Hand-over note, visit to a city drainage department

The department must film storm sewers and culverts that never run dry. They hold standing water, silt or both, and its present machines bog down or drown. It wants a pipe inspection crawler with a cable reel, and will buy by open tender. Bids are compared on paper, so every figure below will be checked. Any dealer must be able to supply wearing parts by standard designation. Depot fitters must be able to take off a damaged drive without opening the dry electronics.

**Use**
- Pipes from 600 mm bore, through covers 600 mm clear, into chambers 1,000 mm across where the crawler must lie level.
- It must float, and cross from water to mud unaided, at 20 m/min or better.
- 150 m of cable. The longest run, shaft included, is 120 m.
- 1.2 hours on a charge.
- View all round, from 10 degrees below level to overhead, on the crews' own tablets. Distance within 1%.
- A scanning sonar of about 3 kg may be added later.

**Handling**
- Crawler and reel each 17 kg at most, cable included.
- The reel stands in a van bay 600 wide, 300 deep and 600 high.
- It is wound with the crews' handle: 10 mm square, 200 mm arm.
- The crawler is lowered on a rope with a 20 mm hook: 450 N. Hung on end by a second rope: 500 N. Hauled back by its cable, level or straight up: 500 N.

**Environment and safety**
- IP68 at 10 m for the crawler; rain for the reel. -10 to 50 °C.
- Nothing above 50 V. A stop at the surface, or a cut cable, must halt all motion.

**Business**
- 100 sets a year. Tenders close near 25,000 euros, so a set must cost us under 9,000 to build, tooling included.
- We have our own sheet metal, machining, welding and printing, and regular suppliers for castings, mouldings, gears, heat treatment, plating, rubber and circuit boards.

**Design reasoning**

**Water one minute, mud the next**

The crawler may weigh 17 kg, so it must displace up to 17 litres. That volume drives the layout. Tracks would need the same 17 litres as separate floats. A raft with propellers, 600 x 400 mm in plan, draws 17 / (6 x 4) = 0.7 dm, so it grounds in 70 mm of water. I make the floats themselves the drive: two screw drums of opposite hand. Turned against each other they drive straight, and unequal speeds steer.

Each drum is 622 mm long with a 124 mm core and 16 mm blades. With the end cones both displace about 15 L, and I budget 14.5 kg. The drum axes lie 304 mm apart, which makes the crawler 460 mm wide, 760 long and 299 high. On end it passes a circle of about 460 mm. Level, its diagonal is 888 mm, inside the 1,000 mm chamber. In a 600 mm pipe the dome's top stands 59 mm above the pipe's centre.

The blades have two starts and a lead of 180 mm. At 200 rpm that is 36 m/min without slip, so 20 m/min allows 44% slip. A single start with the same 90 mm between crests gives 18 m/min before any slip.

At 4 N m a lossless screw pushes 2π x 4 / 0.18 = 140 N. If only a quarter arrives, two drums give 70 N. Dragging 120 m of tether at 40 g/m with a friction of 0.5 takes 24 N.

**A dry, cool motor inside a wet float**

Motors in the hull would need shafts or belts running out through grit. I put a stock 42 mm brushless motor with an 18:1 planetary gearbox inside each drum, rated 4 N m and 10 N m at peak. It sits in a fixed inner tube on the hollow rear axle, and its keyed shaft turns a sealed 50 mm outer tube. At peak the 3 x 3 x 16 key sees 10 / 0.005 = 2,000 N, about 43 MPa in shear.

Only that tube and the front bearing's cup have to stay dry. The shells round them are filled with closed-cell foam that crushes at 0.7 MPa, seven times the pressure at 10 m, so a cracked shell costs no float. A hollow drum, once cracked, would flood and lose most of its float.

Each end turns on a 6903 bearing behind two lip seals and a felt ring, on a hard-chromed 20 mm land of a 316 axle. The rear bearing takes the thrust. The front one slides 3.5 mm either way, because nylon grows more than the aluminium frame and printed lengths vary.

The helix is undercut for any plain two-part mould. Four moulds with moving cores, at perhaps 25,000 euros each, would put 1,000 euros on each of the first year's sets. Against the 9,000 euro aim I print the six shells in PA12 powder, with 1.6 mm walls.

Foam also keeps heat in. Two aluminium discs lead it from the outer tube to a rolled liner under the middle shell's skin. I estimate 1.8 K/W in a drained pipe, still to be tested. A thermistor lets the controller slow a hot drum.

**Frame, hull and eyes**

Two 15 mm square 6061 rails carry everything. Twice the crawler's weight on one cone tip, 285 N at 267 mm from the hull's last foot, bends a rail with 76 N m, or 135 MPa. At the spare M4 thread, 213 mm from the tip, it is 61 N m on a width of 11 mm, or 147 MPa; 6061-T6 yields at 240. Milled arms slope down at 45 degrees to the axles.

The hull is milled from 6061 billet. A casting needs a pattern and sealing against pores, and a welded tub would warp its O-ring face. Its 3 mm floor spans 128 mm. At 10 m, with the hull pumped down by 0.3 bar for its leak test, that is 0.5 x 0.13 x (128/3)² = 118 MPa.

The lifting bow's 12 x 8 mm bar fits the hook. Taken as a simple beam it sees 450 x 160 / 4 = 18 N m, or 141 MPa. The stern bail, from which the crawler hangs on end, sees about 115 MPa at 500 N. The tether pulls on a toggle in a clevis, 20 mm above the bail, so it can lead aft or straight up. Upward, 500 N at the pin, 18 mm off the hull, puts 500 x 18 / 14 = 640 N on each of the clevis's two screws. That bends its 5 mm base with 640 x 0.0085 = 5.4 N m, or 93 MPa.

The camera pans without end and tilts from 15 degrees down to 120 up, inside a 98 mm dome that is itself the pressure wall. So neither axis needs a seal. Both are driven by toothed belts at 60:16. Pan gets 0.07 x 3.75 = 0.26 N m; a 0.4 kg stage 20 mm off centre on a 30 degree slope needs 0.04. Tilt gets 0.067 N m; 0.2 kg, 10 mm off balance, needs 0.02.

**Power, leads and the stop**

Feeding 110 W at 24 V through 150 m of two 0.5 mm² cores loses 4.6 A x 10.5 ohms = 48 V, which is impossible below 50 V. So the crawler carries a 21.6 V, 151 Wh pack under a hatch with thumb screws, and the tether carries only data and the stop loop. That loop feeds the drive relays' coils through the surface button, from a 12 V converter in the reel that is limited to 0.1 A. Fed from the crawler, the coils would stay on if the two cores of a cut tether touched, and the button would be bypassed. Fed from the reel, touching cores short the coils out, so the button and a cut tether each drop all four drives. The coils take 45 mA, which loses 0.045 x 10.5 = 0.5 V on the way.

Each motor lead runs in one length through axle and arm to a plug on the hull's stern. A slip ring serves pan, and the camera's lead enters along the tilt axis, where it only twists.

**A reel that one person can wind**

Nine layers of 21 turns at a mean diameter of 272 mm hold 161 m, so 150 m fits. The drum turns on fixed stub axles between laser-cut side plates, which leaves its centre free for a slip ring. The handle therefore drives off-centre, through a 60-tooth pinion and a 72-tooth gear. A pull of 140 N on the full coil needs 23 N m at the drum and 19 at the socket, or 95 N on the handle.

If the crew cranks against 500 N, the teeth carry 81 / 0.036 = 2,250 N, about 480 MPa in bending. Brass yields near 300, so gear and pinion are hardened 42CrMo4. The friction brake's 5 N m holds only 37 N of tether. It stops overrun and cannot hold the crawler. On a straight haul up, a slipped hand would drop it, so a pawl must lock the drum against 81 N m except when paying out. Its teeth, its lifting lever and the jolt when it catches a falling crawler have still to be worked out. The model that follows has no pawl yet, and must not be released without one.

At 140 N, pulled 0.4 m up, the 15.5 kg reel itself would tip, so two bars between its side plates take four M8 bolts into the floor of the van bay. A pull of 500 N over the counter wheel, 0.44 m up, puts 500 x 0.44 / 0.164 = 1,340 N on the worst pair of bolts, or 670 N on each. That bends a bar with 670 x 0.029 = 19 N m, or 35 MPa.

The tether passes a counter wheel, 250 mm a turn, on a shuttle that is slid by hand to lay the turns. A powered winder would add cost and weight for a task that a hand does while winding.

**Building and mending it**

Each drum is built from the rear: motor, inner tube, rear hub, outer tube, then shells and front hub. Arms and cones follow. The hull gets its rails, tray and camera stage, then the deck and the battery's cover, then a vacuum test. The drums follow, and the bail and the motor plugs go on last. Each drum comes off by eight screws and one plug, with the deck shut. Bearings, belts and screws are catalogue sizes.

**Against the note**

- Pipe, cover and chamber: met, at the sizes above.
- Floating: to be tested. Only about 0.5 kg is in hand before the drums go under. A sonar that weighs more than that in water needs its own float; its socket and rail threads are there.
- Speed and the passage from water to mud: to be tested. On hard, clean floors the screws grip badly.
- Cable: met, 150 m. The first layer stays on the core to hold the pull, so 135 m can be used for the 120 m run.
- Running time: met in mild weather at an average of 110 W, 151 / 110 = 1.37 h; that average has yet to be measured. In frost the pack gives less, at -10 °C about 80% or 1.1 hours, which misses; it must leave the van warm, and 1.2 hours is then to be tested. With both drums at full rating the pack lasts about half an hour.
- View: met ahead and to the sides. Missed aft, where the battery cover hides what lies more than a few degrees below level and the bow crosses the picture; a fixed camera on the stern looks there. Is that enough for the department? At 15 degrees down the bezel shades part of the lens. Tablets connect by the reel's Wi-Fi.
- Distance within 1%: to be tested.
- Mass: met by budget for the crawler, 14.5 kg against 17. Not yet shown for the reel: its 15.5 kg lacks the pawl, which must be drawn and weighed. With a 3 kg sonar the crawler reaches 17.5 kg and misses, so the sonar must be carried separately. Does the department agree?
- Van bay: met, under 480 x 235 x 535 mm with the tether parked.
- Handle: met, with a 10 mm square socket 270 mm above the floor, which the 200 mm arm clears by 70.
- Rope and cable loads: met by calculation for bow, bail, clevis and the reel's anchor bars, at 141 MPa or less against 240. The guide's rods and plastic shuttle must still be worked out at 500 N. Whether the bay's floor holds 670 N a bolt is to be confirmed with the department. Missed at the reel's drum until it has its pawl. Even then 500 N takes 95 x 500 / 140 = 340 N on the handle; whether a crew can wind against that is to be tested, and if not, a smaller pinion must gear it down. The cable's grip in its end fitting is to be tested.
- IP68 at 10 m, and rain on the reel: to be tested.
- -10 to 50 °C: to be tested. In hot, drained pipes a drum held at its rating will be slowed: at 50 °C it sheds 28 W of the 46 W it loses. What speed is left must be worked out.
- 50 V: met, 25.2 V at full charge.
- Stop: by circuit, the button opens the coils' loop. A cut cable opens it too or, if its two cores touch, shorts the coils. The motors have no brakes, so that the crawler halts each way is to be tested.
- Drive removal: met.
- Standard spares: met for bearings, belts and screws. To be confirmed with dealers for the 5 mm wide pressure lip seals and the large O-rings of deck and hatch. Missed for the drum shells, whose blades wear too, and for small items such as the felt rings and the brake block. Will the department take these from us?
- Build cost: not costed. Printed shells, stock gearmotors, laser-cut plates and hand winding serve it. Quotes must confirm it before we bid.

Nothing here is explosion-protected, and the tender reply must say so. Sewer gas could ignite, and the screws stir more of it out of the mud, so a gas monitor must clear each run and watch it to the end. Pipes classed as explosive need a protected version.

design.py (build123d, millimetres) builds the pieces and their assembly, and ends with product, the parts list, where each made piece names the folder of its shop programs. Its other words: bodies: what moves as one, the first standing still; joins: how the copies of a body hold; joints: a tree, each at 0 in the pose drawn; stops: copies that meet at the end of a range; couples: gears, screws, belts and cables; cables: drawn only; order: each copy with the way it comes from, and how far; show: about six seconds of the product at work; yearly: how many are made in a year; spec: the ratings, loads, sizes and flows of such a product; drives: what moves each axis; tools: tool points with their payload. Part 1 of 5:

FILE: design.py
"""Twin-screw pipe inspection crawler with its tether reel. x right, y forward, z up; the reel stands to the left."""

from math import acos, atan2, cos, degrees, dist, hypot, pi, radians, sin, sqrt, tan

from build123d import *


# ---- Screws, seals and fits
PITCH = {2: 0.4, 2.5: 0.45, 3: 0.5, 4: 0.7, 5: 0.8, 6: 1, 8: 1, 10: 1, 12: 1, 16: 1}  # fine pitch from M8
CLEAR = {2: 2.4, 2.5: 2.9, 3: 3.4, 4: 4.5, 5: 5.5}
CAP_HEAD = {2: (3.8, 1.5), 2.5: (4.5, 2), 3: (5.5, 2.5), 4: (7, 3), 5: (8.5, 4)}  # ISO 4762: across, key
FLAT_HEAD = {2: (4.48, 1.3), 2.5: (5.6, 1.5), 3: (6.72, 2), 4: (8.96, 2.5), 5: (11.2, 3)}  # ISO 10642
BUTTON_HEAD = {3: (5.7, 2), 4: (7.6, 2.5)}  # ISO 7380
BEARING = {"608": (8, 22, 7), "6003": (17, 35, 10), "6804": (20, 32, 7), "684": (4, 9, 4), "6903": (17, 30, 7)}  # stainless, with two seals
CORD, GROOVE_W, GROOVE_H = 2, 2.7, 1.5  # O-ring cord, and its groove for 25% squeeze
THIN_CORD, THIN_GROOVE_W, THIN_GROOVE_H = 1.5, 2, 1.15  # the same in the drums, for 23%
SLIP, TIGHT, SMALL_TIGHT = 0.06, 0.02, 0.01  # a spigot's play; a bearing's interference in its seat, and that of a small one, a pin or an inner ring
K5, NECK_PLAY = 0.006, 0.04  # how much the 8 mm journals are over their size, and the socket shaft's ground neck is under it
KEY = 3  # DIN 6885 parallel keys; on the 17 mm axle too, whose bore leaves no wall for a larger one

# ---- Screw drums. Stations are measured along the drum from its middle.
TRACK, CORE_R, SEAM_R, END_R, SHELL_WALL, LAP_WALL = 304, 62, 65, 45, 1.6, 2.5
LEAD, BLADE_H, BLADE_ROOT, BLADE_TIP = 180, 16, 7, 3  # two starts
DRUM_Z = CORE_R + BLADE_H
SWELL_FROM, SEAM, SHELL_SCREW, LAP_END, TAPER_FROM, FADE_FROM, FADE_TO, DRUM_END = 45, 94, 101, 115, 148, 215, 302, 311
CREST_ON_TOP = {-1: 24, 1: 8}  # where a blade crosses the top of the left and the right drum
CONE_BASE, CONE_L, CONE_R, CONE_SCREW, CONE_SCREWS = 315, 65, 43, 7, 7
CONE_WALL, CARRIER_D, CARRIER_BORE, CARRIER_WEB = 2.5, 74, 66, 3
SPIGOT_END, BOSS_R, BOSS_D, SHELL_END_WALL, PRINT_PLAY, BOND = 109, 55, 9, 3, 0.25, 0.03
FOIL, FOIL_SEAM, LINER_L, JACKET_L = 0.46, 2, 140, 150  # rolled sheet, with a seam so many degrees open
COOLERS, COOLER_T, COOLER_HUB, COOLER_LIP, COOLER_WALL, COOLER_NOTCH = (-16, 50), 2, 24, 5, 1.3, 14  # the cooling discs
COOLER_BORE, COOLER_BOND = 50.1, 0.15
HUB_D, HUB_FLANGE, HUB_COLLAR, HUB_PCD, HUB_BODY, HUB_END_WALL = 72, 3.5, 6, 63, 36, 2
TUBE_D, TUBE_WALL, TUBE_SEAT, TUBE_MOUTH, TUBE_SCREW, TUBE_STEP, TUBE_SPIGOT = 50, 1.5, 47.4, 48.2, 4, 7.5, 15
DRIVE_AT, COLLAR, CAP = -180, 5, (32, 7)  # the outer tube reaches so far past the middle: with the motors there, the crawler floats level
TUBE_L = DRUM_END - HUB_COLLAR - DRIVE_AT
SEAL_D, SEAL_W, FELT_W, LIP_LEAD = 32, 5, 3.5, 1.5
FLOAT = 3.5  # the front hub slides so far either way on its axle: 1.6 as the shells grow and shrink, 1.9 for their tolerance
AXLE_FLANGE_D, AXLE_FLANGE, AXLE_PILOT, AXLE_LAND, AXLE_BORE, AXLE_BOLTS = 38, 7, 18, 20, 9, 21
REAR_RECESS = CONE_BASE - AXLE_FLANGE - 0.5
BEARING_FACE, FRONT_BEARING_FACE, REAR_LAND, FRONT_LAND = 291, 283, 24, 28.5
INNER_D, INNER_SEAT, INNER_SCREW, PLUG_L, PLUG_SPIGOT, MOUNT_PLATE, MOUNT_SPIGOT = 45, 42.3, 4.5, 16, 10, 9, 8
MOTOR_D, MOTOR_L, MOTOR_PILOT, MOTOR_PCD, MOTOR_SHAFT, MOTOR_SHAFT_L = 42, 130, 22, 32, 10, 32
DRIVE_BORE_FROM, DRIVE_BORE_TO, DRIVE_BORE = 6, 28, MOTOR_SHAFT + 0.03
MOTOR_FACE = DRIVE_AT + DRIVE_BORE_TO + 1 + MOUNT_PLATE
PLUG_FACE, FRONT_RING_FACE = BEARING_FACE - BEARING["6903"][2], FRONT_BEARING_FACE - BEARING["6903"][2]
FRONT_AXLE_END = FRONT_RING_FACE - FLOAT
FRONT_HUB_END = FRONT_AXLE_END - FLOAT - 0.5 - HUB_END_WALL
INNER_L = PLUG_FACE - PLUG_L + PLUG_SPIGOT - MOTOR_FACE + MOUNT_SPIGOT

# ---- Rails, arms and bail
RAIL, RAIL_X, RAIL_TOP, RAIL_END = 15, 75, 163, 281
RAIL_TOP_SCREWS, RAIL_SIDE_SCREWS, RAIL_SPARE, RAIL_SINK = (246, 267), (240, 261), 167, 4.2
ARM_REACH = hypot(TRACK / 2 - RAIL_X, RAIL_TOP - RAIL / 2 - DRUM_Z)
ARM_ANGLE = degrees(atan2(RAIL_TOP - RAIL / 2 - DRUM_Z, TRACK / 2 - RAIL_X))
ARM_W, ARM_T, ARM_FOOT, ARM_KNEE, ARM_BORE = 16, 15, 30, 68, 8
SADDLE_L, SADDLE_LIP, SADDLE_SOLE = 48, 5, 6
CLAMP_Y, CLAMP_L, CLAMP_TOP, CLAMP_OUT = -210, 15, 6, 15
BAIL_X, BAIL_END, BAIL_W, BAIL_T, BAIL_TOP, BAIL_R = 62, -291, 8, 10, 151, 1.5

# ---- Hull and deck
HULL_X, STERN, STEM, NOSE_X = 84, -161, 166, 37
BELLY_Z, HULL_WALL, END_WALL, RIM_Z, HULL_TOP, DECK_T = 138, 3, 6, 200, 206, 8
ROOM_X, ROOM_Y, ROOM_NOSE, BAY_X, BAY_Y, ROOM_R = 64, 148, 30, 71, -117, 10
DECK_Z, FLOOR_Z = HULL_TOP + DECK_T, BELLY_Z + HULL_WALL
PILLARS, PILLAR_SPANS = (-103, -25, 53, 90), [(-113, -95), (-37, -19), (45, 61), (82, 113)]  # their screws, and from where to where they stand
TOW_Y, TOW_Z, TOW_SCREW_X, TOW_BOSS_X, TOW_BOSS, TOW_BOSS_TOP = -172, 171, 18.5, 25, 9, 177  # the clevis on the stern
TOW_PIN, FORK, FORK_GAP, FORK_R, FORK_DEPTH, CLEVIS_BASE, TOGGLE_L, TOGGLE_W, TOGGLE_ROOT = 6, 20, 12.6, 7, 10, 5, 22, 12, 8
DECK_SCREWS = [(s * x, y) for s in (-1, 1) for x, y in ((79.5, 87), (79.5, 27), (79.5, -33), (79.5, -109), (22, -157), (42, 155))]
NOTCH_W, NOTCH_H = 6.6, 3.2
WING_Y, WING_L, WING_Z, WING_T, WING_FLAT, WING_SLOPE, WING_ANGLE = -25, 272, 210, 1.9, 27, 30, 14
WING_WAIST, SCALLOP_L, WING_TAPER, WING_DROP, WING_SCREW_Z = 14, 190, 4, 26, 191
BOW_Y, BOW_W, BOW_H, BOW_BAR, BOW_FOOT = 14, 12, 74, 8, 12
DOME_Y, DOME_Z, DOME_R, DOME_WALL, DOME_FLANGE_D, DOME_FLANGE = 87, 250, 49, 3, 110, 3
BEZEL_R, BEZEL_TOP_R, BEZEL_H, BEZEL_PCD, BEZEL_SEAL_D = 76, 63, 15, 122, 138  # the line of sight clears its edge down to -18 degrees
BEZEL_POCKETS, BEZEL_RIB, DECK_POCKET = [(53, 66.5, 7.5), (53, 62, 12.5)], 9, 4.5  # from, to, deep; they keep the top light
COVER_Y, COVER_W, COVER_L, COVER_H, COVER_TOP, COVER_SEAT = -56, 153, 111, 18, 3, 13
THUMBS, COVER_PINS = [(s * 72, t * 43) for s in (-1, 1) for t in (-1, 1)], [(-72, 0), (72, 0)]
HATCH_W, HATCH_L = 120, 88
PACK, PACK_SCREWS, THIN_SHEET = (113, 73, 38), [(s * 48, t * 40.5) for s in (-1, 1) for t in (-1, 1)], 1.52  # twelve 18650 cells, their board along one side
PACK_SPACER, PACK_PAD = 25, (100, 56, 3)  # the pad is squeezed to 2
SOCKET_AT, SOCKET_FLANGE, SOCKET_T, SOCKET_HOLES = (-59, -135), 33, 3.5, 26
SWITCH_AT, FRAME, FRAME_HOLES, ROCKER = (42, -134), (55, 33, 6), (47, 24), (36, 20)
GASKET, GASKET_ROOM = 1, 0.8  # under the flanges of rocker and socket, free and squeezed
LEAD_X, LEAD_Z, LEAD_D = 49, 177, 6
STERN_PORT, VALVE_AT = (29, 187), (17, 151)  # x and z of rear camera and tether socket, and of the two valves
TRAY_POSTS, TRAY_Z, TRAY = [(s * 44, y) for s in (-1, 1) for y in (-127, -5)], 149, (116, 141, -66)
BOARD, BOARD_Y, BOARD_HOLES, STANDOFF_L = (112, 78, 1.6), -37, (104, 70), 8
BOARD_Z = TRAY_Z + STANDOFF_L
MODULE, MODULE_Y, MODULE_X, MODULE_HOLES = (34, 44, 16), -102, 38, (24, 34)
# The main board's plugs, from its middle
PLUGS = {"battery": (-36, 30), "switch": (-48, 13), "left drive": (-40, -31), "right drive": (-22, -31), "left control": (-7, -33),
         "right control": (7, -33), "modem": (23, -33), "sonar": (39, -33), "pan motor": (40, 33), "charger": (-22, 33),
         "slip ring": (20, 33), "pan home": (1, 33), "lamps": (-11, 33)}

# ---- Pan and tilt stage, from the dome's axis
PAN_POSTS, PAN_Z, PAN_PLATE, PAN_BOSS_D, PAN_BOSS = [(s * x, y) for s in (-1, 1) for x, y in ((44, -42), (33, 25))], 164, 4, 44, 14
PAN_BELT, SMALL_TEETH, LARGE_TEETH, BELT_W, PULLEY_HUB, PULLEY_L = 60.4, 16, 60, 6, 6, 15  # GT2
TENSION = 0.5  # each stepper may be shifted so far either way, to tension its belt
PAN_MOTOR, TILT_MOTOR = (35, 20, 26, 22, 5, 3), (20, 30, 16, 15, 4, 2)  # NEMA 14 and 8: across, long, holes, pilot, shaft, screw
SPINDLE_Z, SPINDLE_FLANGE, SPINDLE_PCD, SPINDLE_PILOT, SPINDLE_BORE, SPINDLE_ROOM = 184, 5, 28, 16, 7, 16
RING_PLATE_T, RING_PLATE_PCD = 3.04, 38
PAN_RING, REEL_RING = (12.4, 22, 24, 2, 18.5, 5, 8), (22, 21, 44.5, 2.5, 35, 7.8, 12)  # capsule slip rings: body, flange, bolt circle, stub
YOKE_Z, YOKE_T, YOKE_L, CHEEK_X, CHEEK_T, CHEEK_TOP, YOKE_SCREW, YOKE_DOWEL = SPINDLE_Z + SPINDLE_FLANGE, 6, 34, 21, 4, 23, 3.5, 9
TILT_MOTOR_AT = (-29, -53)
TILT_SEAT, TILT_LIP, TILT_LIP_D = BEARING["684"][1] - SMALL_TIGHT, 0.8, 8  # each tilt bearing's outer ring stops on a lip of its cheek
CAMERA_LEAD_D, LEAD_WAY, LEAD_LOOP, GROMMET_Z, GROMMET_D = 1.2, 2, 33, 201, 4  # the camera's lead goes in along the tilt axis
CAMERA, CRADLE_R, CRADLE_W, TRUNNION_PCD, STOP_R = (30, 56, 34), 36, 34, 17, 29
LIGHT_Y, LIGHT_D, LIGHT_BORE, LIGHT_T, LIGHT_HOOD = 34, 33, 25, 4, 7.5  # the ring light round the lens
SHROUD_R, SHROUD_WALL, SHROUD_SKIRT = 44, 1.5, 20
TILT_POSE, TILT_LOW, TILT_HIGH = 30, -15, 120
PAN_SENSOR_AT, TILT_SENSOR_AT, SENSOR_H = (22, -35), (0, 13), 16  # the first sees the motor cheek pass, the second a white mark on the cradle that is left off

# ---- Reel. x from the drum's axis, z from the floor, y from the near plate's outer face.
REEL_X, REEL_Z, PLATE_T, REEL_INSIDE = -530, 250, 4.76, 188
REEL_W = REEL_INSIDE + 2 * PLATE_T
PLATE_HALF = [(180, 0, 10), (211, 35, 6), (211, 80), (206, 420), (206, 460, 5), (173, 490, 5), (78, 490, 3), (67, 499, 3)]
WAIST_X, WAIST_R = 320, 220
FAN_ANGLE, FAN_IN, FAN_OUT = 37, 32, 150
LEG_WINDOW = ((22, 49), (136, 49), (86, 128), (66, 232), (22, 232))
GRIP_Z, GRIP_L, GRIP_H, GRIP_T, SLOT_L, SLOT_H, GRIP_HOLES = 463, 138, 70, 6, 96, 32, (100, 42)
TIE_RODS, ROD_D = [(-125, 107), (125, 107)], 10
FOOT_AT, FOOT_ANGLE, FOOT_W, FOOT_T, FOOT_HOLES, FOOT_END = (170, 12), 15, 36, 12, 26, 16
ANCHOR_AT, ANCHOR, ANCHOR_HOLES, ANCHOR_BOLTS, ANCHOR_BORE = (130, 8), (22, 16), 12, 130, 9  # the bars lie on the floor, and take M8 bolts
STUB_PCD, STUB_FLANGE, STUB_SHOULDER, STUB_L, STUB_BORE, END_PLAY = 29, 6, 8, 22, 10, 0.6
FLANGE_R, FLANGE_T, FLANGE_HOLE, WINDOW, WINDOWS, WINDOW_TURN = 182, 3.04, 186, (112, 160, 38, 55), 6, -22
DISC_Y, DISC_D, CORE_PCD, CORE_RODS, CORE_WALL, DRUM_TURN = 20, 216, 200, 8, 2, 13
CORE_L = REEL_W - 2 * (DISC_Y + PLATE_T + FLANGE_T)
CORE_D = CORE_PCD + ROD_D + 2 * CORE_WALL
CORE_SHORT, LUG_W, LUG_H, LUG_PLAY = 0.5, 12, 2.8, 0.4  # the core is so much shorter than its rods; its lugs, and their play each way
REEL_HUB_D, REEL_HUB_FLANGE, REEL_SPIGOT, REEL_PCD, REEL_HUB_BORE = 68, 8, 46, 58, 27
TETHER_D, COIL_R = 6.5, 165
JUNCTION, JUNCTION_R, JUNCTION_TURN, JUNCTION_HOLES, CLIP_AT, CLIP_SCREW, TAIL_H = (26, 44, 12), 70, -115, 30, 52, -9.5, 5  # for the tether's inner end
GEAR_MODULE, GEAR_TEETH, PINION_TEETH, GEAR_W, BACKLASH = 1, 72, 60, 12, 0.1
CRANK_ANGLE, CRANK_TURN, CRANK_D, CRANK_NECK, CRANK_SQUARE = 18, -27, 20, 18, 10
PINION_Y, PINION_SQUARE, PINION_CORNERS, PINION_SEAT, PINION_DISH = 7, 12, 16, 9.7, (45, 3)  # the dish: across, deep
CRANK_BUSH, HOUSING, HOUSING_SCREWS = (20, 26, 17, 1), (24, 43, 12, 4), (30, 16)  # bush and housing: across, flange, long, flange
CRANK_REACH = GEAR_MODULE * (GEAR_TEETH + PINION_TEETH) / 2
CRANK_AT = (CRANK_REACH * cos(radians(CRANK_ANGLE)), REEL_Z + CRANK_REACH * sin(radians(CRANK_ANGLE)))
BLOCK, BLOCK_SCREWS, BLOCK_SLIT, BRAKE_X, BRAKE_SEAT = (-31, 27, 18, 15), [(-25, -9), (-25, 9)], 3.4, 19, 12
BLOCK_SINK, BLOCK_BORE, BLOCK_RECESS, JAW_SCREW_X, JAW_SCREW_Z = 3.5, 20.1, 7.5, -14, 11
BRACKET_T, BRACKET_SCREWS, BRACKET_PIN = 7.94, [(98, 477), (139, 477), (177, 475), (170, 460), (85, 404)], (85, 456)
GUIDE_RODS, GUIDE_D = [(155, 471), (190, 452)], 12
CHEEK_SCREWS, CHEEK_BOLTS, CHEEK_PIN = [(-154, 481), (-190, 452)], [(-85, 416)], (-119, 413)
HOOD_T, HOOD_X, HOOD = 2.28, 146, [(171, 487), (202, 459), (202, 441), (143, 402)]  # the brackets' edge under the gold covers
BOX_LIP_Z, BOX_WALL_Z, BOX_SHOULDER_Z, TRAY_LAP, TRAY_SEATS = 442.5, 405.5, 426, 3, (0.3, 0.7)  # the control box's walls end on its tray
TAPE, TAPE_ROOM = (12, 3), 2  # foam tape round the tray, and how thick it is when squeezed
SHUTTLE_Y, SHUTTLE_L, SHUTTLE_CHEEK, SHUTTLE_SCREWS, SHUTTLE_SINK, SHUTTLE_EYE = 142, 36, 11, [(2, 69), (11, 62)], 4.5, 16
SHUTTLE_RUN = (round(PLATE_T + BRACKET_T - SHUTTLE_Y, 2), round(REEL_W - PLATE_T - BRACKET_T - SHUTTLE_L - SHUTTLE_Y, 2))  # from bracket to bracket
COUNTER_AT, COUNTER_TURN, WHEEL_D, WHEEL_W, WHEEL_GROOVE = (170, 400), 250, 84, 12, 7.5  # so much tether passes in a turn
COUNTER_R = COUNTER_TURN / (2 * pi)
WHEEL_ROOT = round(COUNTER_R - TETHER_D / 2, 2)
ROLLER_D, ROLLER_HUB, ROLLER_PIN, ROLLER_ANGLE, TYRE_W, NIP = 18, 12, 5, 95, 6.4, 1.2  # the tether presses NIP into the roller's soft tyre
ROLLER_REACH = WHEEL_ROOT + TETHER_D + ROLLER_D / 2 - NIP
ROLLER_AT = (ROLLER_REACH * cos(radians(ROLLER_ANGLE)), ROLLER_REACH * sin(radians(ROLLER_ANGLE)))
ENCODER_D, ENCODER_T, ENCODER_PCD, MAGNET = 38, 7, 30, (4, 2)
STOP_AT = (-160, 45)
JACK_AT, FUSE_AT, REEL_SWITCH_AT, BOX_GLAND_AT = (25, 472), (25, 446), (25, 425), (46, 425)
REEL_PACK_Y, ROUTER_Y, BOX_SCREW_Z = 94, 160, 456
REEL_PACK, REEL_PAD, STRAP_HOLES = (56, 69, 19), (20, 60, 9), 76  # the pad is squeezed to 6
LOOP_SUPPLY = (18, 40, 8)  # feeds the stop loop; it is glued to the back of the battery's strap
MODEM_AT, MODEM_TURN, MODEM_HOLES = (-100, 351), 127, (53, 20)
TIE_MOUNTS, ANTENNA_AT, ANTENNA_ANGLE = [(0, 406), (-49, 293)], (71, 486), 30
TERMINAL_AT, TERMINAL_TURN, TERMINAL_T, TERMINAL_EYE, TERMINAL_L, LID_T, LID_END = (119, 478), 10.5, 19, 12, 73, 3, 60
TERMINAL_R, TERMINAL_FLOOR, LID_R, LID_SCREWS, TERMINAL_GLANDS = 20, 4, 2, [(-7, -15), (-3, -54)], (-10, 5)
HOLDER_AT, HOLDER, HOLDER_SCREWS, PLUG_D, PLUG_Y = (156, 480), (21, 20, 14), 10, 12, 10


# ---- Places and sketches


def at(x, y, z, up=(0, 0, 1), across=None):
    """A place whose z points along up."""
    return Location(Plane((x, y, z), x_dir=across, z_dir=up))


def under(x, y, z):
    return at(x, y, z, (0, 0, -1), (1, 0, 0))


def circle_of(count, d, start=0.0):
    return [(d / 2 * cos(radians(start + 360 * k / count)), d / 2 * sin(radians(start + 360 * k / count))) for k in range(count)]


def corners_of(w, h, x=0.0, y=0.0):
    return [(x + s * w / 2, y + t * h / 2) for s in (-1, 1) for t in (-1, 1)]


def on_top(points, z):
    return [at(x, y, z) for x, y in points]


def below(points, z):
    return [under(x, y, z) for x, y in points]


def radial(angles, r, z):
    """Places on a cylinder about z that look outward."""
    return [at(r * cos(radians(a)), r * sin(radians(a)), z, (cos(radians(a)), sin(radians(a)), 0), (0, 0, 1)) for a in angles]


def turned_by(points, angle, x=0.0, y=0.0):
    c, s = cos(radians(angle)), sin(radians(angle))
    return [(x + u * c - v * s, y + u * s + v * c) for u, v in points]


def both_sides(half):
    """The right half of an outline and its mirror image."""
    return [*half, *((-p[0], *p[1:]) for p in reversed(half))]


def outline(points):
    """A face from its corners (x, y); a third number rounds the corner, or chamfers it if negative."""
    edges, ends = [], []
    for k, p in enumerate(points):
        here, size = Vector(*p[:2]), p[2] if len(p) > 2 else 0
        a, b = ((Vector(*q[:2]) - here).normalized() for q in (points[k - 1], points[(k + 1) % len(points)]))
        half = radians(a.get_angle(b)) / 2
        back = size / tan(half) if size > 0 else -size
        ends.append((here + a * back, here + b * back))
        if size > 0:
            edges.append(Edge.make_three_point_arc(ends[-1][0], here + (a + b).normalized() * (size / sin(half) - size), ends[-1][1]))
        elif size < 0:
            edges.append(Edge.make_line(*ends[-1]))
    edges += [Edge.make_line(p[1], q[0]) for p, q in zip(ends, ends[1:] + ends[:1]) if (p[1] - q[0]).length > 1e-6]
    face = Face(Wire(edges))
    return face if face.normal_at().Z > 0 else -face


def half_section(points):
    """The section (radius, z) of a round piece, to revolve about z."""
    return Plane.XZ * outline(points)


def groove(r, root, z, width):
    """Four corners of a groove in a half section, from z on."""
    return [(r, z), (root, z), (root, z + width), (r, z + width)]


def beside(path, by):
    """A polyline moved to its left."""
    normals = [Vector(a[1] - b[1], b[0] - a[0]).normalized() for a, b in zip(path, path[1:])]
    pairs = zip(normals[:1] + normals, normals + normals[-1:])
    return [tuple(Vector(*p) + (m + n) * (by / (1 + m.dot(n))))[:2] for p, (m, n) in zip(path, pairs)]


def bent_section(path, t):
    """The section of a sheet whose middle follows path, bent at an inside radius of one thickness."""
    turns = [0, *((b[0] - a[0]) * (c[1] - b[1]) - (b[1] - a[1]) * (c[0] - b[0]) for a, b, c in zip(path, path[1:], path[2:])), 0]
    left, right = ([(*p, 0 if not turn else t if turn * s > 0 else 2 * t) for p, turn in zip(beside(path, s * t / 2), turns)] for s in (1, -1))
    return Plane.XZ * outline(left + right[::-1])


def grown(face, by):
    """An outline of lines and arcs, moved outward."""
    return Face(face.outer_wire().offset_2d(by))


def gear_outline(teeth):
    """Involute teeth of 20 degrees, the first on +x."""
    pitch_r = GEAR_MODULE * teeth / 2
    base_r = pitch_r * cos(radians(20))
    involute = lambda r: tan(acos(base_r / r)) - acos(base_r / r)
    half = lambda r: (pi * GEAR_MODULE / 2 - BACKLASH) / (2 * pitch_r) + involute(pitch_r) - involute(r)
    radii, edges = (pitch_r - 1.25 * GEAR_MODULE, pitch_r, pitch_r + GEAR_MODULE), []
    point = lambda k, s, r: Vector(r * cos(2 * pi * k / teeth + s * half(r)), r * sin(2 * pi * k / teeth + s * half(r)))
    for k in range(teeth):
        edges += [Edge.make_three_point_arc(*(point(k, s, r) for r in radii)) for s in (-1, 1)]
        edges += [Edge.make_line(point(k, -1, radii[2]), point(k, 1, radii[2])), Edge.make_line(point(k, 1, radii[0]), point(k + 1, -1, radii[0]))]
    return Face(Wire(edges))


# ---- Holes. Each place lies on the face and looks out of it.


def hole(places, steps):
    """Cuts a hole whose wall is given as (radius, z) from the mouth down."""
    tool = Solid.revolve(half_section([(0, 1), (steps[0][0], 1), *steps[1:], *([(0, steps[-1][1])] if steps[-1][0] else [])]), 360, Axis.Z)
    with Locations(*places):
        add(tool, mode=Mode.SUBTRACT)


def drilled(places, d, depth):
    hole(places, [(d / 2, 0), (d / 2, -depth)])


def tapped(places, size, depth):
    """A blind thread, with two pitches of tap drill and the drill's point under it."""
    core, end = (size - PITCH[size]) / 2, depth + 2 * PITCH[size]
    hole(places, [(size / 2, 0), (size / 2, -depth), (core, -depth), (core, -end), (0, -end - 0.6 * core)])


def dowelled(places, d, depth):
    """A blind reamed hole, which ends a little before its drilled one."""
    core = round(d - 0.2, 1) / 2
    hole(places, [(d / 2, 0), (d / 2, -depth), (core, -depth), (core, -depth - 0.5), (0, -depth - 0.5 - 0.6 * core)])


def countersunk(places, size, depth):
    r, top = CLEAR[size] / 2, FLAT_HEAD[size][0] / 2
    hole(places, [(top + 1, 1), (r, r - top), (r, -depth)])


def counterbored(places, size, sink, depth):
    r, top = CLEAR[size] / 2, (CAP_HEAD[size][0] + 0.5) / 2
    hole(places, [(top, 0), (top, -sink), (r, -sink), (r, -depth)])


def keyway(bore):
    """The section of a keyway toward +x in a bore."""
    return outline([(0, -KEY / 2), (bore / 2 + 1.4, -KEY / 2), (bore / 2 + 1.4, KEY / 2), (0, KEY / 2)])


def key_seat(d, z, length):
    """Cuts the seat of a key on +x of a shaft."""
    with BuildSketch(Plane((d / 2 - 1.8, 0, z), x_dir=(0, 0, 1), z_dir=(1, 0, 0))) as seat:
        SlotOverall(length, KEY)
    extrude(seat.sketch, KEY, mode=Mode.SUBTRACT)


UP = (Align.CENTER, Align.CENTER, Align.MIN)
DOWN = (Align.CENTER, Align.CENTER, Align.MAX)
QUARTERS, DIAGONALS = (0, 90, 180, 270), (45, 135, 225, 315)


# ---- Screw drums


def core_radius(z):
    """The drum is a cylinder in the middle and runs out in an arc."""
    arc = ((DRUM_END - TAPER_FROM) ** 2 + (CORE_R - END_R) ** 2) / (2 * (CORE_R - END_R))
    return CORE_R - arc + sqrt(arc**2 - max(abs(z) - TAPER_FROM, 0) ** 2)


def swell(start, end):
    """Two arcs that blend from one radius to another, as the shells swell toward their seams."""
    middle = tuple((a + b) / 2 for a, b in zip(start, end))
    for point in (start, end):
        TangentArc(point, middle, tangent=(0, middle[1] - point[1]))


def blade(hand, start, z0, z1):
    """One start of the helix between two stations; hand is 1 for a right hand."""
    sections, count = [], round((z1 - z0) / 8)
    for k in range(count + 1):
        z = z0 + (z1 - z0) * k / count
        fade = max(z - FADE_FROM, 0) / (FADE_TO - FADE_FROM)
        root, tip = core_radius(z) - SHELL_WALL / 2, core_radius(z) + 0.6 + (BLADE_H - 0.65) * (1 - fade**2)
        turn = radians(start + hand * 360 * z / LEAD)
        points = [(r * cos(turn + pi * w / LEAD), r * sin(turn + pi * w / LEAD), z)
                  for r, w in ((root, -BLADE_ROOT), (tip, -BLADE_TIP), (tip, BLADE_TIP), (root, BLADE_ROOT))]
        sections.append(Wire.make_polygon(points))
    return Solid.make_loft(sections)


LAP_R, BORE_R, SHELL_FLOOR = SEAM_R - LAP_WALL, CORE_R - SHELL_WALL, DRUM_END - HUB_FLANGE - SHELL_END_WALL
SPIGOT_R, LINER_R, JACKET_R = LAP_R - PRINT_PLAY, BORE_R - BOND - FOIL, INNER_D / 2 + BOND
COOLER_R, COOLER_HUB_R = LINER_R - COOLER_BOND, COOLER_BORE / 2 + COOLER_WALL
SHELL_SCREWS, SHELL_INSERTS = radial(DIAGONALS, SEAM_R, SHELL_SCREW), radial(DIAGONALS, SPIGOT_R, SHELL_SCREW)
HUB_SCREWS, HEADS_R = circle_of(4, HUB_PCD, 45), TUBE_D / 2 + 2.2  # this radius clears the outer tube's screws


def screw_turn(hand):
    """The four screws at each seam lie midway between the blades' quarters; all that turns inside the drum lines up with them."""
    return Rot(0, 0, hand * 360 * SHELL_SCREW / LEAD)


# The motor's heat goes through inner tube and jacket, 0.5 mm of air, the outer tube, two cooling discs and a liner to the whole skin of the middle shell:
# 1.8 K/W in a drained pipe, so it can lose 44 W for good at 20 C and 28 W at 50 C. At the rated 4 N m it loses 46 W, and its case is 65 K warmer when the pack is empty.


def rolled_sheet(r, length):
    """r is its inside radius."""
    with BuildPart() as sheet:
        revolve(half_section([(r, -length / 2), (r + FOIL, -length / 2), (r + FOIL, length / 2), (r, length / 2)]), Axis.Z, 360 - FOIL_SEAM)
    return sheet.part


def make_heat_jacket():
    """Bonded round the inner tube at the motor with heat-conducting epoxy; it halves the air gap"""
    return rolled_sheet(JACKET_R, JACKET_L)


def make_heat_liner():
    """Curled into the middle shell and bonded with heat-conducting epoxy; it spreads the heat under the skin"""
    return rolled_sheet(LINER_R, LINER_L)


def cooler_section(more=0.0):
    """From the hub's tip round the outside to the rim's lip, so much larger."""
    hub, lip = COOLER_HUB_R + more, COOLER_R - COOLER_WALL - more
    return ([(hub, COOLER_HUB + more), (hub, COOLER_T + more)], [(lip, COOLER_T - COOLER_LIP - more), (lip, -more)])


def make_cooling_disc():
    """Carries the middle shell on the outer tube. Its rim is bonded into the liner and its long hub lies on the tube in waterproof heat paste; the notches pass the shell's bosses"""
    hub, lip = cooler_section()
    with BuildPart() as disc:
        revolve(half_section([(COOLER_BORE / 2, 0, -0.5), (COOLER_BORE / 2, COOLER_HUB, -0.3), *hub, (COOLER_R, COOLER_T), (COOLER_R, lip[0][1]), *lip]), Axis.Z)
        with Locations(*on_top(circle_of(4, 2 * BORE_R - 1, 45), 0)):
            Cylinder(COOLER_NOTCH / 2, 2 * COOLER_LIP, mode=Mode.SUBTRACT)
    return disc.part


def middle_lining(less=0.0):
    """The upper half of the middle shell's inside, from the liner's end to the spigot: the wall stays thin under the swell."""
    return [(BORE_R - less, LINER_L / 2 + 1), (SPIGOT_R - less, SEAM - 15), (SPIGOT_R - less, SEAM - 4), (BORE_R - less, SEAM - 2)]


def mirrored(half):
    """The upper half of a section and its mirror image."""
    return [*half, *((r, -z) for r, z in reversed(half))]


def middle_shell(hand):
    """A spigot at each end reaches into the end shell"""
    ends = [end * screw_turn(hand) for end in (Rot(0, 0, 0), Rot(180, 0, 0))]
    with BuildPart() as shell:
        with BuildSketch(Plane.XZ):
            with BuildLine():
                for s in (-1, 1):
                    swell((CORE_R, s * SWELL_FROM), (SEAM_R, s * SEAM))
                    Polyline((SEAM_R, s * SEAM), (SPIGOT_R, s * SEAM), (SPIGOT_R, s * (SPIGOT_END - 0.6)), (SPIGOT_R - 0.6, s * SPIGOT_END), (0, s * SPIGOT_END))
                Line((0, -SPIGOT_END), (0, SPIGOT_END))
                Line((CORE_R, -SWELL_FROM), (CORE_R, SWELL_FROM))
            make_face()
        revolve(axis=Axis.Z)
        for start in (0, 180):
            add(blade(hand, start, -SEAM, SEAM))
        revolve(half_section(mirrored([*middle_lining(), (BORE_R, SPIGOT_END + 1), (0, SPIGOT_END + 1)])), Axis.Z, mode=Mode.SUBTRACT)
        with Locations(*(end * p for end in ends for p in radial(DIAGONALS, BOSS_R, SHELL_SCREW))):  # bosses for heat-set inserts
            Cylinder(BOSS_D / 2, BORE_R + 1 - BOSS_R, align=UP)
        drilled([end * p for end in ends for p in SHELL_INSERTS], 4, 6)
    return shell.part


def end_room(axis, less=0.0):
    """The half section of an end shell's inside, so much smaller; axis: its inner edge, from the end wall back to the seam."""
    inside = lambda z: (core_radius(z) - SHELL_WALL - less, z)
    with BuildSketch(Plane.XZ) as room:
        with BuildLine():
            ThreePointArc(inside(TAPER_FROM), inside((TAPER_FROM + SHELL_FLOOR) / 2), inside(SHELL_FLOOR))
            Polyline(inside(SHELL_FLOOR), *axis, (LAP_R - less, SEAM), (LAP_R - less, LAP_END), inside(TAPER_FROM - 4), inside(TAPER_FROM))
        make_face()
    return room.sketch


HUB_BOSS_D, HUB_BOSS = 8.4, 4.5


def end_shell(hand):
    """The hub's flange lies in a recess of its end wall"""
    middle, seat, turn = (TAPER_FROM + DRUM_END) / 2, DRUM_END - HUB_FLANGE, screw_turn(hand)
    with BuildPart() as shell:
        with BuildSketch(Plane.XZ):
            with BuildLine():
                ThreePointArc((CORE_R, TAPER_FROM), (core_radius(middle), middle), (END_R, DRUM_END))
                Polyline((END_R, DRUM_END), (HUB_D / 2 + PRINT_PLAY, DRUM_END), (HUB_D / 2 + PRINT_PLAY, seat), (HEADS_R, seat), (HEADS_R, SEAM), (SEAM_R, SEAM), (SEAM_R, LAP_END))
                swell((SEAM_R, LAP_END), (CORE_R, TAPER_FROM))
            make_face()
        revolve(axis=Axis.Z)
        for start in (0, 180):
            add(blade(hand, start, SEAM, FADE_TO))
        revolve(end_room([(0, SHELL_FLOOR), (0, SEAM)]), Axis.Z, mode=Mode.SUBTRACT)
        hole([under(0, 0, SEAM)], [(LAP_R + 1.6, 0), (LAP_R - 1, -1.6)])
        with Locations(*(turn * p for p in on_top(HUB_SCREWS, SHELL_FLOOR))):
            Cylinder(HUB_BOSS_D / 2, HUB_BOSS, align=DOWN)
        drilled([turn * p for p in on_top(HUB_SCREWS, seat)], 4, SHELL_END_WALL + HUB_BOSS)
        countersunk([turn * p for p in SHELL_SCREWS], 3, LAP_WALL + 1)
    return shell.part


def make_left_middle_shell():
    return middle_shell(-1)


def make_right_middle_shell():
    return middle_shell(1)


def make_left_end_shell():
    return end_shell(-1)


def make_right_end_shell():
    return end_shell(1)


# Each shell is poured full of submersible foam round a plug, and that is what floats: at 10 m it bears a seventh of its crush strength
# The foam's bore and end faces are sealed with two coats of epoxy, so that it stays dry and can be washed; the coats are left out
FOAM_BORE_R = TUBE_D / 2 + 0.3


def make_middle_foam():
    """It rises through the notches of the cooling discs."""
    hub, lip = cooler_section(BOND)
    disc = half_section([(0, -BOND), (0, hub[0][1]), *hub, (SEAM_R, hub[1][1]), (SEAM_R, lip[0][1]), *lip])
    with BuildPart() as foam:
        revolve(half_section(mirrored([(LINER_R - BOND, LINER_L / 2 + 1), *middle_lining(BOND), (BORE_R - BOND, SEAM - PRINT_PLAY), (FOAM_BORE_R, SEAM - PRINT_PLAY)])), Axis.Z)
        for z in COOLERS:
            revolve(Pos(0, 0, z) * disc, Axis.Z, mode=Mode.SUBTRACT)
            with Locations(*on_top(circle_of(4, 2 * BOSS_R + 3, 45), z)):
                Cylinder(2.5, 2 * COOLER_LIP)
    return foam.part


def end_foam(axis):
    """With room for the middle shell's spigot and bosses, and for the end wall's."""
    with BuildSketch(Plane.XY.offset(SEAM)) as spigot:
        Circle(SEAM_R)
        Circle(BORE_R - 2 * PRINT_PLAY, mode=Mode.SUBTRACT)
        with PolarLocations(BOSS_R - 1, 4, 45):
            Rectangle(BOSS_D, BOSS_D + 2, align=(Align.MIN, Align.CENTER))
    with BuildPart() as foam:
        revolve(end_room(axis, BOND), Axis.Z)
        extrude(spigot.sketch, SPIGOT_END + 1 - SEAM, mode=Mode.SUBTRACT)
        drilled(on_top(HUB_SCREWS, SHELL_FLOOR), HUB_BOSS_D + 2, HUB_BOSS + 1)
    return foam.part


def make_rear_foam():
    heads = DRUM_END - HUB_COLLAR - 2 * TUBE_SCREW
    return end_foam([(HEADS_R, SHELL_FLOOR), (HEADS_R, heads), (FOAM_BORE_R, heads), (FOAM_BORE_R, SEAM)])


def make_front_foam():
    cup, shoulder, tube_end = HUB_BODY / 2 + 0.3, REAR_RECESS - FLOAT - HUB_END_WALL - 1, COLLAR + FLOAT - DRIVE_AT
    return end_foam([(HEADS_R, SHELL_FLOOR), (HEADS_R, shoulder), (cup, shoulder), (cup, FRONT_HUB_END - 1), (0, FRONT_HUB_END - 1), (0, tube_end), (HEADS_R, tube_end), (HEADS_R, SEAM)])


TUBE_RING = TUBE_STEP + 3 + THIN_GROOVE_W / 2


def tube_spigot(z, way):
    """The wall of a spigot for the outer tube, from its shoulder at z: a step for the screws, then a smaller one with the O-ring's groove."""
    mouth, r = (TUBE_MOUTH - SLIP) / 2, (TUBE_SEAT - SLIP) / 2
    return [(mouth, z), (mouth, z + way * TUBE_STEP), (r, z + way * TUBE_STEP),
            *groove(r, TUBE_SEAT / 2 - THIN_GROOVE_H, z + way * (TUBE_RING - THIN_GROOVE_W / 2), way * THIN_GROOVE_W), (r, z + way * TUBE_SPIGOT, -0.8)]


def end_hub(back, recess, bearing_face):
    """A 6903 bearing, its circlip, two lip seals and a felt ring go in from outside, z = 0. back: its outline from the flange to the bearing's shoulder."""
    (_, outside, width), floor, seat = BEARING["6903"], recess - DRUM_END, bearing_face - DRUM_END
    bore, seals, flange = (outside - TIGHT) / 2, floor - FELT_W - 2 * SEAL_W, AXLE_FLANGE_D / 2 + 0.5
    with BuildPart() as hub:
        revolve(half_section([
            (flange, 0, -0.3), (HUB_D / 2, 0, -0.3), (HUB_D / 2, -HUB_FLANGE, -0.3), *back, (outside / 2 - 1.5, seat - width), (bore, seat - width),
            *groove(bore, outside / 2 + 0.7, seat, 1.3), (bore, seals, -0.3), (SEAL_D / 2, seals), (SEAL_D / 2, floor, -0.8), (flange, floor)]), Axis.Z)
        countersunk(on_top(HUB_SCREWS, 0), 3, HUB_FLANGE)
    return hub.part


def make_rear_hub():
    """Closes the outer tube, turns the shells and takes their thrust"""
    end, bore = PLUG_FACE - HUB_END_WALL - DRUM_END, BEARING["6903"][1] / 2 - 1.5
    with BuildPart() as hub:
        add(end_hub([(TUBE_D / 2, -HUB_FLANGE), (TUBE_D / 2, -HUB_COLLAR), *tube_spigot(-HUB_COLLAR, -1), (HUB_BODY / 2, -HUB_COLLAR - TUBE_SPIGOT), (HUB_BODY / 2, end, -0.5), (bore, end)],
                    REAR_RECESS, BEARING_FACE))
        tapped(radial(QUARTERS, (TUBE_MOUTH - SLIP) / 2, -HUB_COLLAR - TUBE_SCREW), 3, 5)
    return hub.part


def make_front_hub():
    """A closed cup; its deeper recess and seat leave the front axle room to slide"""
    shoulder, end, r = REAR_RECESS - FLOAT - HUB_END_WALL - DRUM_END, FRONT_HUB_END - DRUM_END, AXLE_FLANGE_D / 2 + 3
    return end_hub([(r, -HUB_FLANGE), (r, shoulder, -0.5), (HUB_BODY / 2, shoulder), (HUB_BODY / 2, end, -0.8), (0, end), (0, end + HUB_END_WALL),
                    (BEARING["6903"][1] / 2 - 1.5, end + HUB_END_WALL)], REAR_RECESS - FLOAT, FRONT_BEARING_FACE)


def make_drive_hub():
    """Closes the outer tube at z = 0 and slides on the gearbox's keyed shaft, which it carries. A cap seals its bore; a puller takes it by the collar's groove"""
    with BuildPart() as hub:
        revolve(half_section([
            (DRIVE_BORE / 2, DRIVE_BORE_TO, -0.5), (10, DRIVE_BORE_TO, -0.5), (10, TUBE_SPIGOT), *tube_spigot(0, 1)[::-1], (TUBE_D / 2, 0), *groove(TUBE_D / 2, TUBE_D / 2 - 2, -1.5, -2),
            (TUBE_D / 2, -COLLAR, -0.3), (CAP[0] / 2, -COLLAR, -0.5), (CAP[0] / 2, CAP[1] - COLLAR), (CAP[0] / 2 - 1.5, CAP[1] - COLLAR), (CAP[0] / 2 - 1.5, DRIVE_BORE_FROM),
            (DRIVE_BORE / 2, DRIVE_BORE_FROM)]), Axis.Z)
        extrude(keyway(MOTOR_SHAFT), DRIVE_BORE_TO, mode=Mode.SUBTRACT)
        tapped(radial(QUARTERS, (TUBE_MOUTH - SLIP) / 2, TUBE_SCREW), 3, 5)
    return hub.part


def from_far_end(wall, length):
    return [(p[0], length - p[1], *p[2:]) for p in reversed(wall)]


OUTER_TUBE_SCREWS = [p for z in (TUBE_SCREW, TUBE_L - TUBE_SCREW) for p in radial(QUARTERS, TUBE_D / 2, z)]
INNER_TUBE_SCREWS = [p for z in (INNER_SCREW, INNER_L - INNER_SCREW) for p in radial(QUARTERS, INNER_D / 2 + 0.25, z)]
MOTOR_SEAT_L = MOUNT_SPIGOT + MOTOR_L + 1


def make_outer_tube():
    """Keeps the drive dry, and takes the torque back to the rear hub. Each O-ring passes the screw holes in the wider mouth, and is squeezed by a 20 degree cone"""
    cone = (TUBE_MOUTH - TUBE_SEAT) / 2 / tan(radians(20))
    end = [(TUBE_D / 2 - TUBE_WALL, TUBE_SPIGOT + 2), (TUBE_SEAT / 2, TUBE_SPIGOT + 1), (TUBE_SEAT / 2, TUBE_STEP + 0.2 + cone), (TUBE_MOUTH / 2, TUBE_STEP + 0.2), (TUBE_MOUTH / 2, 0, -0.3), (TUBE_D / 2, 0)]
    with BuildPart() as tube:
        revolve(half_section(end + from_far_end(end, TUBE_L)), Axis.Z)
        drilled(OUTER_TUBE_SCREWS, CLEAR[3], 2 * TUBE_WALL)
    return tube.part


def make_inner_tube():
    """Stands still, and takes the motor's torque to the rear axle. The motor lies in its long seat in heat paste"""
    end = lambda depth: [(INNER_D / 2 - TUBE_WALL, depth + 1), (INNER_SEAT / 2, depth), (INNER_SEAT / 2, 0, -0.4), (INNER_D / 2, 0)]
    with BuildPart() as tube:
        revolve(half_section(end(MOTOR_SEAT_L) + from_far_end(end(PLUG_SPIGOT + 1), INNER_L)), Axis.Z)
        countersunk(INNER_TUBE_SCREWS, 2.5, 2 * TUBE_WALL)
    return tube.part


def make_motor_mount():
    """z = 0 bears on the gearbox"""
    spigot = (INNER_SEAT - SLIP) / 2
    with BuildPart() as mount:
        revolve(half_section([(MOTOR_PILOT / 2, 0, -0.3), (spigot, 0, -0.5), (spigot, -MOUNT_SPIGOT), (INNER_D / 2, -MOUNT_SPIGOT), (INNER_D / 2, -MOUNT_PLATE),
                              (MOTOR_PILOT / 2, -MOUNT_PLATE)]), Axis.Z)
        countersunk(below(circle_of(4, MOTOR_PCD, 45), -MOUNT_PLATE), 4, MOUNT_PLATE)
        tapped(radial(QUARTERS, spigot, INNER_SCREW - MOUNT_SPIGOT), 2.5, 5.5)
    return mount.part


def make_tube_plug():
    """Keyed to the rear axle; z = 0 bears on the bearing's inner ring"""
    spigot, bore, shoulder = (INNER_SEAT - SLIP) / 2, BEARING["6903"][0], PLUG_SPIGOT - PLUG_L
    with BuildPart() as plug:
        revolve(half_section([(bore / 2, 0, -0.3), (10.5, 0), (12.5, -1), (12.5, shoulder + 2), (INNER_D / 2, shoulder + 2, -0.5), (INNER_D / 2, shoulder),
                              (spigot, shoulder), (spigot, -PLUG_L, -0.5), (bore / 2, -PLUG_L, -0.3)]), Axis.Z)
        extrude(keyway(bore), -PLUG_L, mode=Mode.SUBTRACT)
        tapped(radial(QUARTERS, spigot, shoulder - INNER_SCREW), 2.5, 5.5)
    return plug.part


AXLE_SEAT_R = BEARING["6903"][0] / 2 - 0.01


def axle_head(land):
    """Pilot, flange and seal land of both axles; z = 0 bears on the arm. The land is ground and hard-chromed, and a 20 degree cone leads the lips on to it."""
    pilot, r = (AXLE_PILOT - SLIP) / 2, AXLE_LAND / 2
    return [(pilot, 2.5, -0.4), (pilot, 0), (AXLE_FLANGE_D / 2, 0, -0.4), (AXLE_FLANGE_D / 2, -AXLE_FLANGE, -0.4), (r, -AXLE_FLANGE),
            (r, LIP_LEAD - land), (r - LIP_LEAD * tan(radians(20)), -land), (AXLE_SEAT_R, -land)]


REAR_AXLE_L = CONE_BASE - PLUG_FACE + PLUG_L + 10
AXLE_KEY_Z, AXLE_KEY_L, AXLE_FLARE = PLUG_FACE - CONE_BASE - PLUG_L / 2, 12, 2.5


def make_rear_axle():
    """Hollow for the motor's cable, with a flared mouth for its bend; an M16 x 1 nut clamps bearing and plug against the land"""
    neck = PLUG_FACE - CONE_BASE - PLUG_L + 1
    with BuildPart() as axle:
        revolve(half_section([(AXLE_BORE / 2, 2.5, -AXLE_FLARE), *axle_head(REAR_LAND), (AXLE_SEAT_R, neck), (7.2, neck), (7.2, neck - 2), (8, neck - 2),
                              (8, -REAR_AXLE_L, -0.7), (AXLE_BORE / 2, -REAR_AXLE_L, -0.4)]), Axis.Z)
        key_seat(BEARING["6903"][0], AXLE_KEY_Z, AXLE_KEY_L)
        drilled(on_top(corners_of(AXLE_BOLTS, AXLE_BOLTS), 0), 4, AXLE_FLANGE)
    return axle.part


def make_front_axle():
    """Slides in its bearing and its seals; drilled hollow from the dry end"""
    end = FRONT_AXLE_END - CONE_BASE
    with BuildPart() as axle:
        revolve(half_section([(0, 2.5), *axle_head(FRONT_LAND), (AXLE_SEAT_R, end, -0.8), (6, end), (6, -3.6), (0, 0)]), Axis.Z)
        drilled(on_top(corners_of(AXLE_BOLTS, AXLE_BOLTS), 0), 4, AXLE_FLANGE)
    return axle.part


CONE_ANGLES = [360 / (CONE_SCREWS + 1) * (k + 1) for k in range(CONE_SCREWS)]
CONE_SCREW_R = CONE_R * sqrt(1 - (CONE_SCREW / CONE_L) ** 2) - 0.1

def make_cone_carrier():
    """A cup over the arm's foot, into whose rim the cone is screwed"""
    with BuildPart() as carrier:
        revolve(half_section([(CARRIER_BORE / 2, 1, -0.5), (CARRIER_D / 2 - 0.1, 1, -0.5), (CARRIER_D / 2 - 0.1, ARM_T + CARRIER_WEB, -0.8),
                              (8, ARM_T + CARRIER_WEB), (8, ARM_T), (CARRIER_BORE / 2, ARM_T)]), Axis.Z)
        with Locations((CARRIER_D / 2, 0, 0)):
            Box(CARRIER_D / 2, ARM_W + 0.4, ARM_T, align=UP, mode=Mode.SUBTRACT)
        drilled(on_top(corners_of(AXLE_BOLTS, AXLE_BOLTS), ARM_T + CARRIER_WEB), CLEAR[4], CARRIER_WEB)
        drilled(radial(CONE_ANGLES, CARRIER_D / 2, CONE_SCREW), 3, 8)
    return carrier.part


CONE_SEAT, CONE_FLAT_R = ARM_T + CARRIER_WEB, 12.5
CONE_DEPTH = round((CONE_L - CONE_WALL) * sqrt(1 - (CONE_FLAT_R / (CONE_R - CONE_WALL)) ** 2), 1)


def cone_room(start, less=0.0):
    """The half section of the hollow in a cone's nose, so much smaller."""
    with BuildSketch(Plane.XZ) as room:
        Ellipse(CONE_R - CONE_WALL - less, CONE_L - CONE_WALL - less)
        with Locations((0, start)):
            Rectangle(CARRIER_D / 2 - 1 - less, CONE_DEPTH - start - less, align=(Align.MIN, Align.MIN), mode=Mode.INTERSECT)
    return room.sketch


def make_end_cone():
    with BuildPart() as cone:
        with BuildSketch(Plane.XZ):
            Ellipse(CONE_R, CONE_L)
            Rectangle(CONE_R, CONE_L, align=(Align.MIN, Align.MIN), mode=Mode.INTERSECT)
            add(outline([(0, 0), (CARRIER_D / 2 + 0.6, 0), (CARRIER_D / 2, 0.6), (CARRIER_D / 2, CONE_SEAT), (0, CONE_SEAT)]), mode=Mode.SUBTRACT)
        revolve(axis=Axis.Z)
        revolve(cone_room(CONE_SEAT), Axis.Z, mode=Mode.SUBTRACT)
        with Locations((CONE_R, 0, 0)):
            Box(CONE_R, ARM_W + 0.6, ARM_T + 0.4, align=UP, mode=Mode.SUBTRACT)
        countersunk(radial(CONE_ANGLES, CONE_SCREW_R, CONE_SCREW), 3, 7)
    return cone.part


def make_cone_foam():
    """Poured into the cone's nose; the heads of the axle's screws keep it there"""
    with BuildPart() as foam:
        revolve(cone_room(CONE_SEAT + 4, BOND), Axis.Z)
    return foam.part


# ---- Rails, arms and bail


def saddle_place(hand):
    """The rail's axis in an arm: x points inboard and z up for hand 1; hand -1 is its mirror image."""
    return Pos(ARM_REACH, 0, 0) * Rot(0, hand * ARM_ANGLE, 0)


def arm(hand, cable):
    """x runs from the drum's axis to the rail, y along the drum, outward from the axle's flange."""
    end, back, r = RAIL_END - CONE_BASE, ARM_REACH - 16, RAIL / 2
    place = saddle_place(hand)
    section = [(r, -r), (-r, -r), (-r, r), (-r - SADDLE_LIP, r), (-r - SADDLE_LIP, -r - SADDLE_SOLE), (r, -r - SADDLE_SOLE)]
    with BuildPart() as part:
        extrude(place * Plane.XZ.offset(-end).location * outline([(x, hand * z) for x, z in section]), SADDLE_L, dir=(0, -1, 0))
        with Locations((back, 0, 0)):
            Box(2 * ARM_FOOT, 4 * SADDLE_L, ARM_FOOT, align=(Align.MIN, Align.CENTER, Align.CENTER), mode=Mode.INTERSECT)
        with BuildSketch():
            add(outline([(0, 0), (50, 0, 7), (back, end + 5, 7), (back, end), (ARM_REACH + 3, end), (ARM_REACH + 3, end + 4, 3),
                         *([(ARM_KNEE, -1, 3.5), (ARM_KNEE, ARM_T)] if cable else [(ARM_KNEE - 12, ARM_T, 16)]), (0, ARM_T)]))
        extrude(amount=ARM_W / 2, both=True)
        Box(ARM_FOOT, ARM_T, ARM_FOOT, align=(Align.CENTER, Align.MIN, Align.CENTER))
        with Locations(place * at(1.7 - r, end - 1.7, -hand * r, (0, 0, hand))):  # relief for the rail's corner
            Cylinder(2.5, 2 * RAIL, align=UP, mode=Mode.SUBTRACT)
        drilled([place * at(0, y - CONE_BASE, -hand * r, (0, 0, hand)) for y in RAIL_TOP_SCREWS], 4, SADDLE_SOLE + 1)
        drilled([place * at(-r - SADDLE_LIP, y - CONE_BASE, 0, (-1, 0, 0)) for y in RAIL_SIDE_SCREWS], 3, SADDLE_LIP + 1)
        drilled([at(x, 0, z, (0, -1, 0)) for x, z in corners_of(AXLE_BOLTS, AXLE_BOLTS)], CLEAR[4], ARM_T)
        seat, room = AXLE_PILOT / 2, ARM_T - 2 if cable else 3.5
        hole([at(0, 0, 0, (0, -1, 0))], [(seat + 2, 0), (seat + 2, -THIN_GROOVE_H), (seat, -THIN_GROOVE_H), (seat, -room)] if cable else [(seat, 0), (seat, -room)])
        if cable:  # way for the motor's cable, with an M10 x 1 thread for its gland
            hole([at(ARM_KNEE, ARM_T / 2 + 1, 0, (1, 0, 0))], [(5, 0), (5, -10), (4.5, -10), (4.5, -12), (ARM_BORE / 2, -12.3), (ARM_BORE / 2, 4 - ARM_KNEE)])
    return part.part


def make_front_left_arm():
    return arm(1, False)


def make_front_right_arm():
    return arm(-1, False)


def make_rear_left_arm():
    return arm(-1, True)


def make_rear_right_arm():
    return arm(1, True)
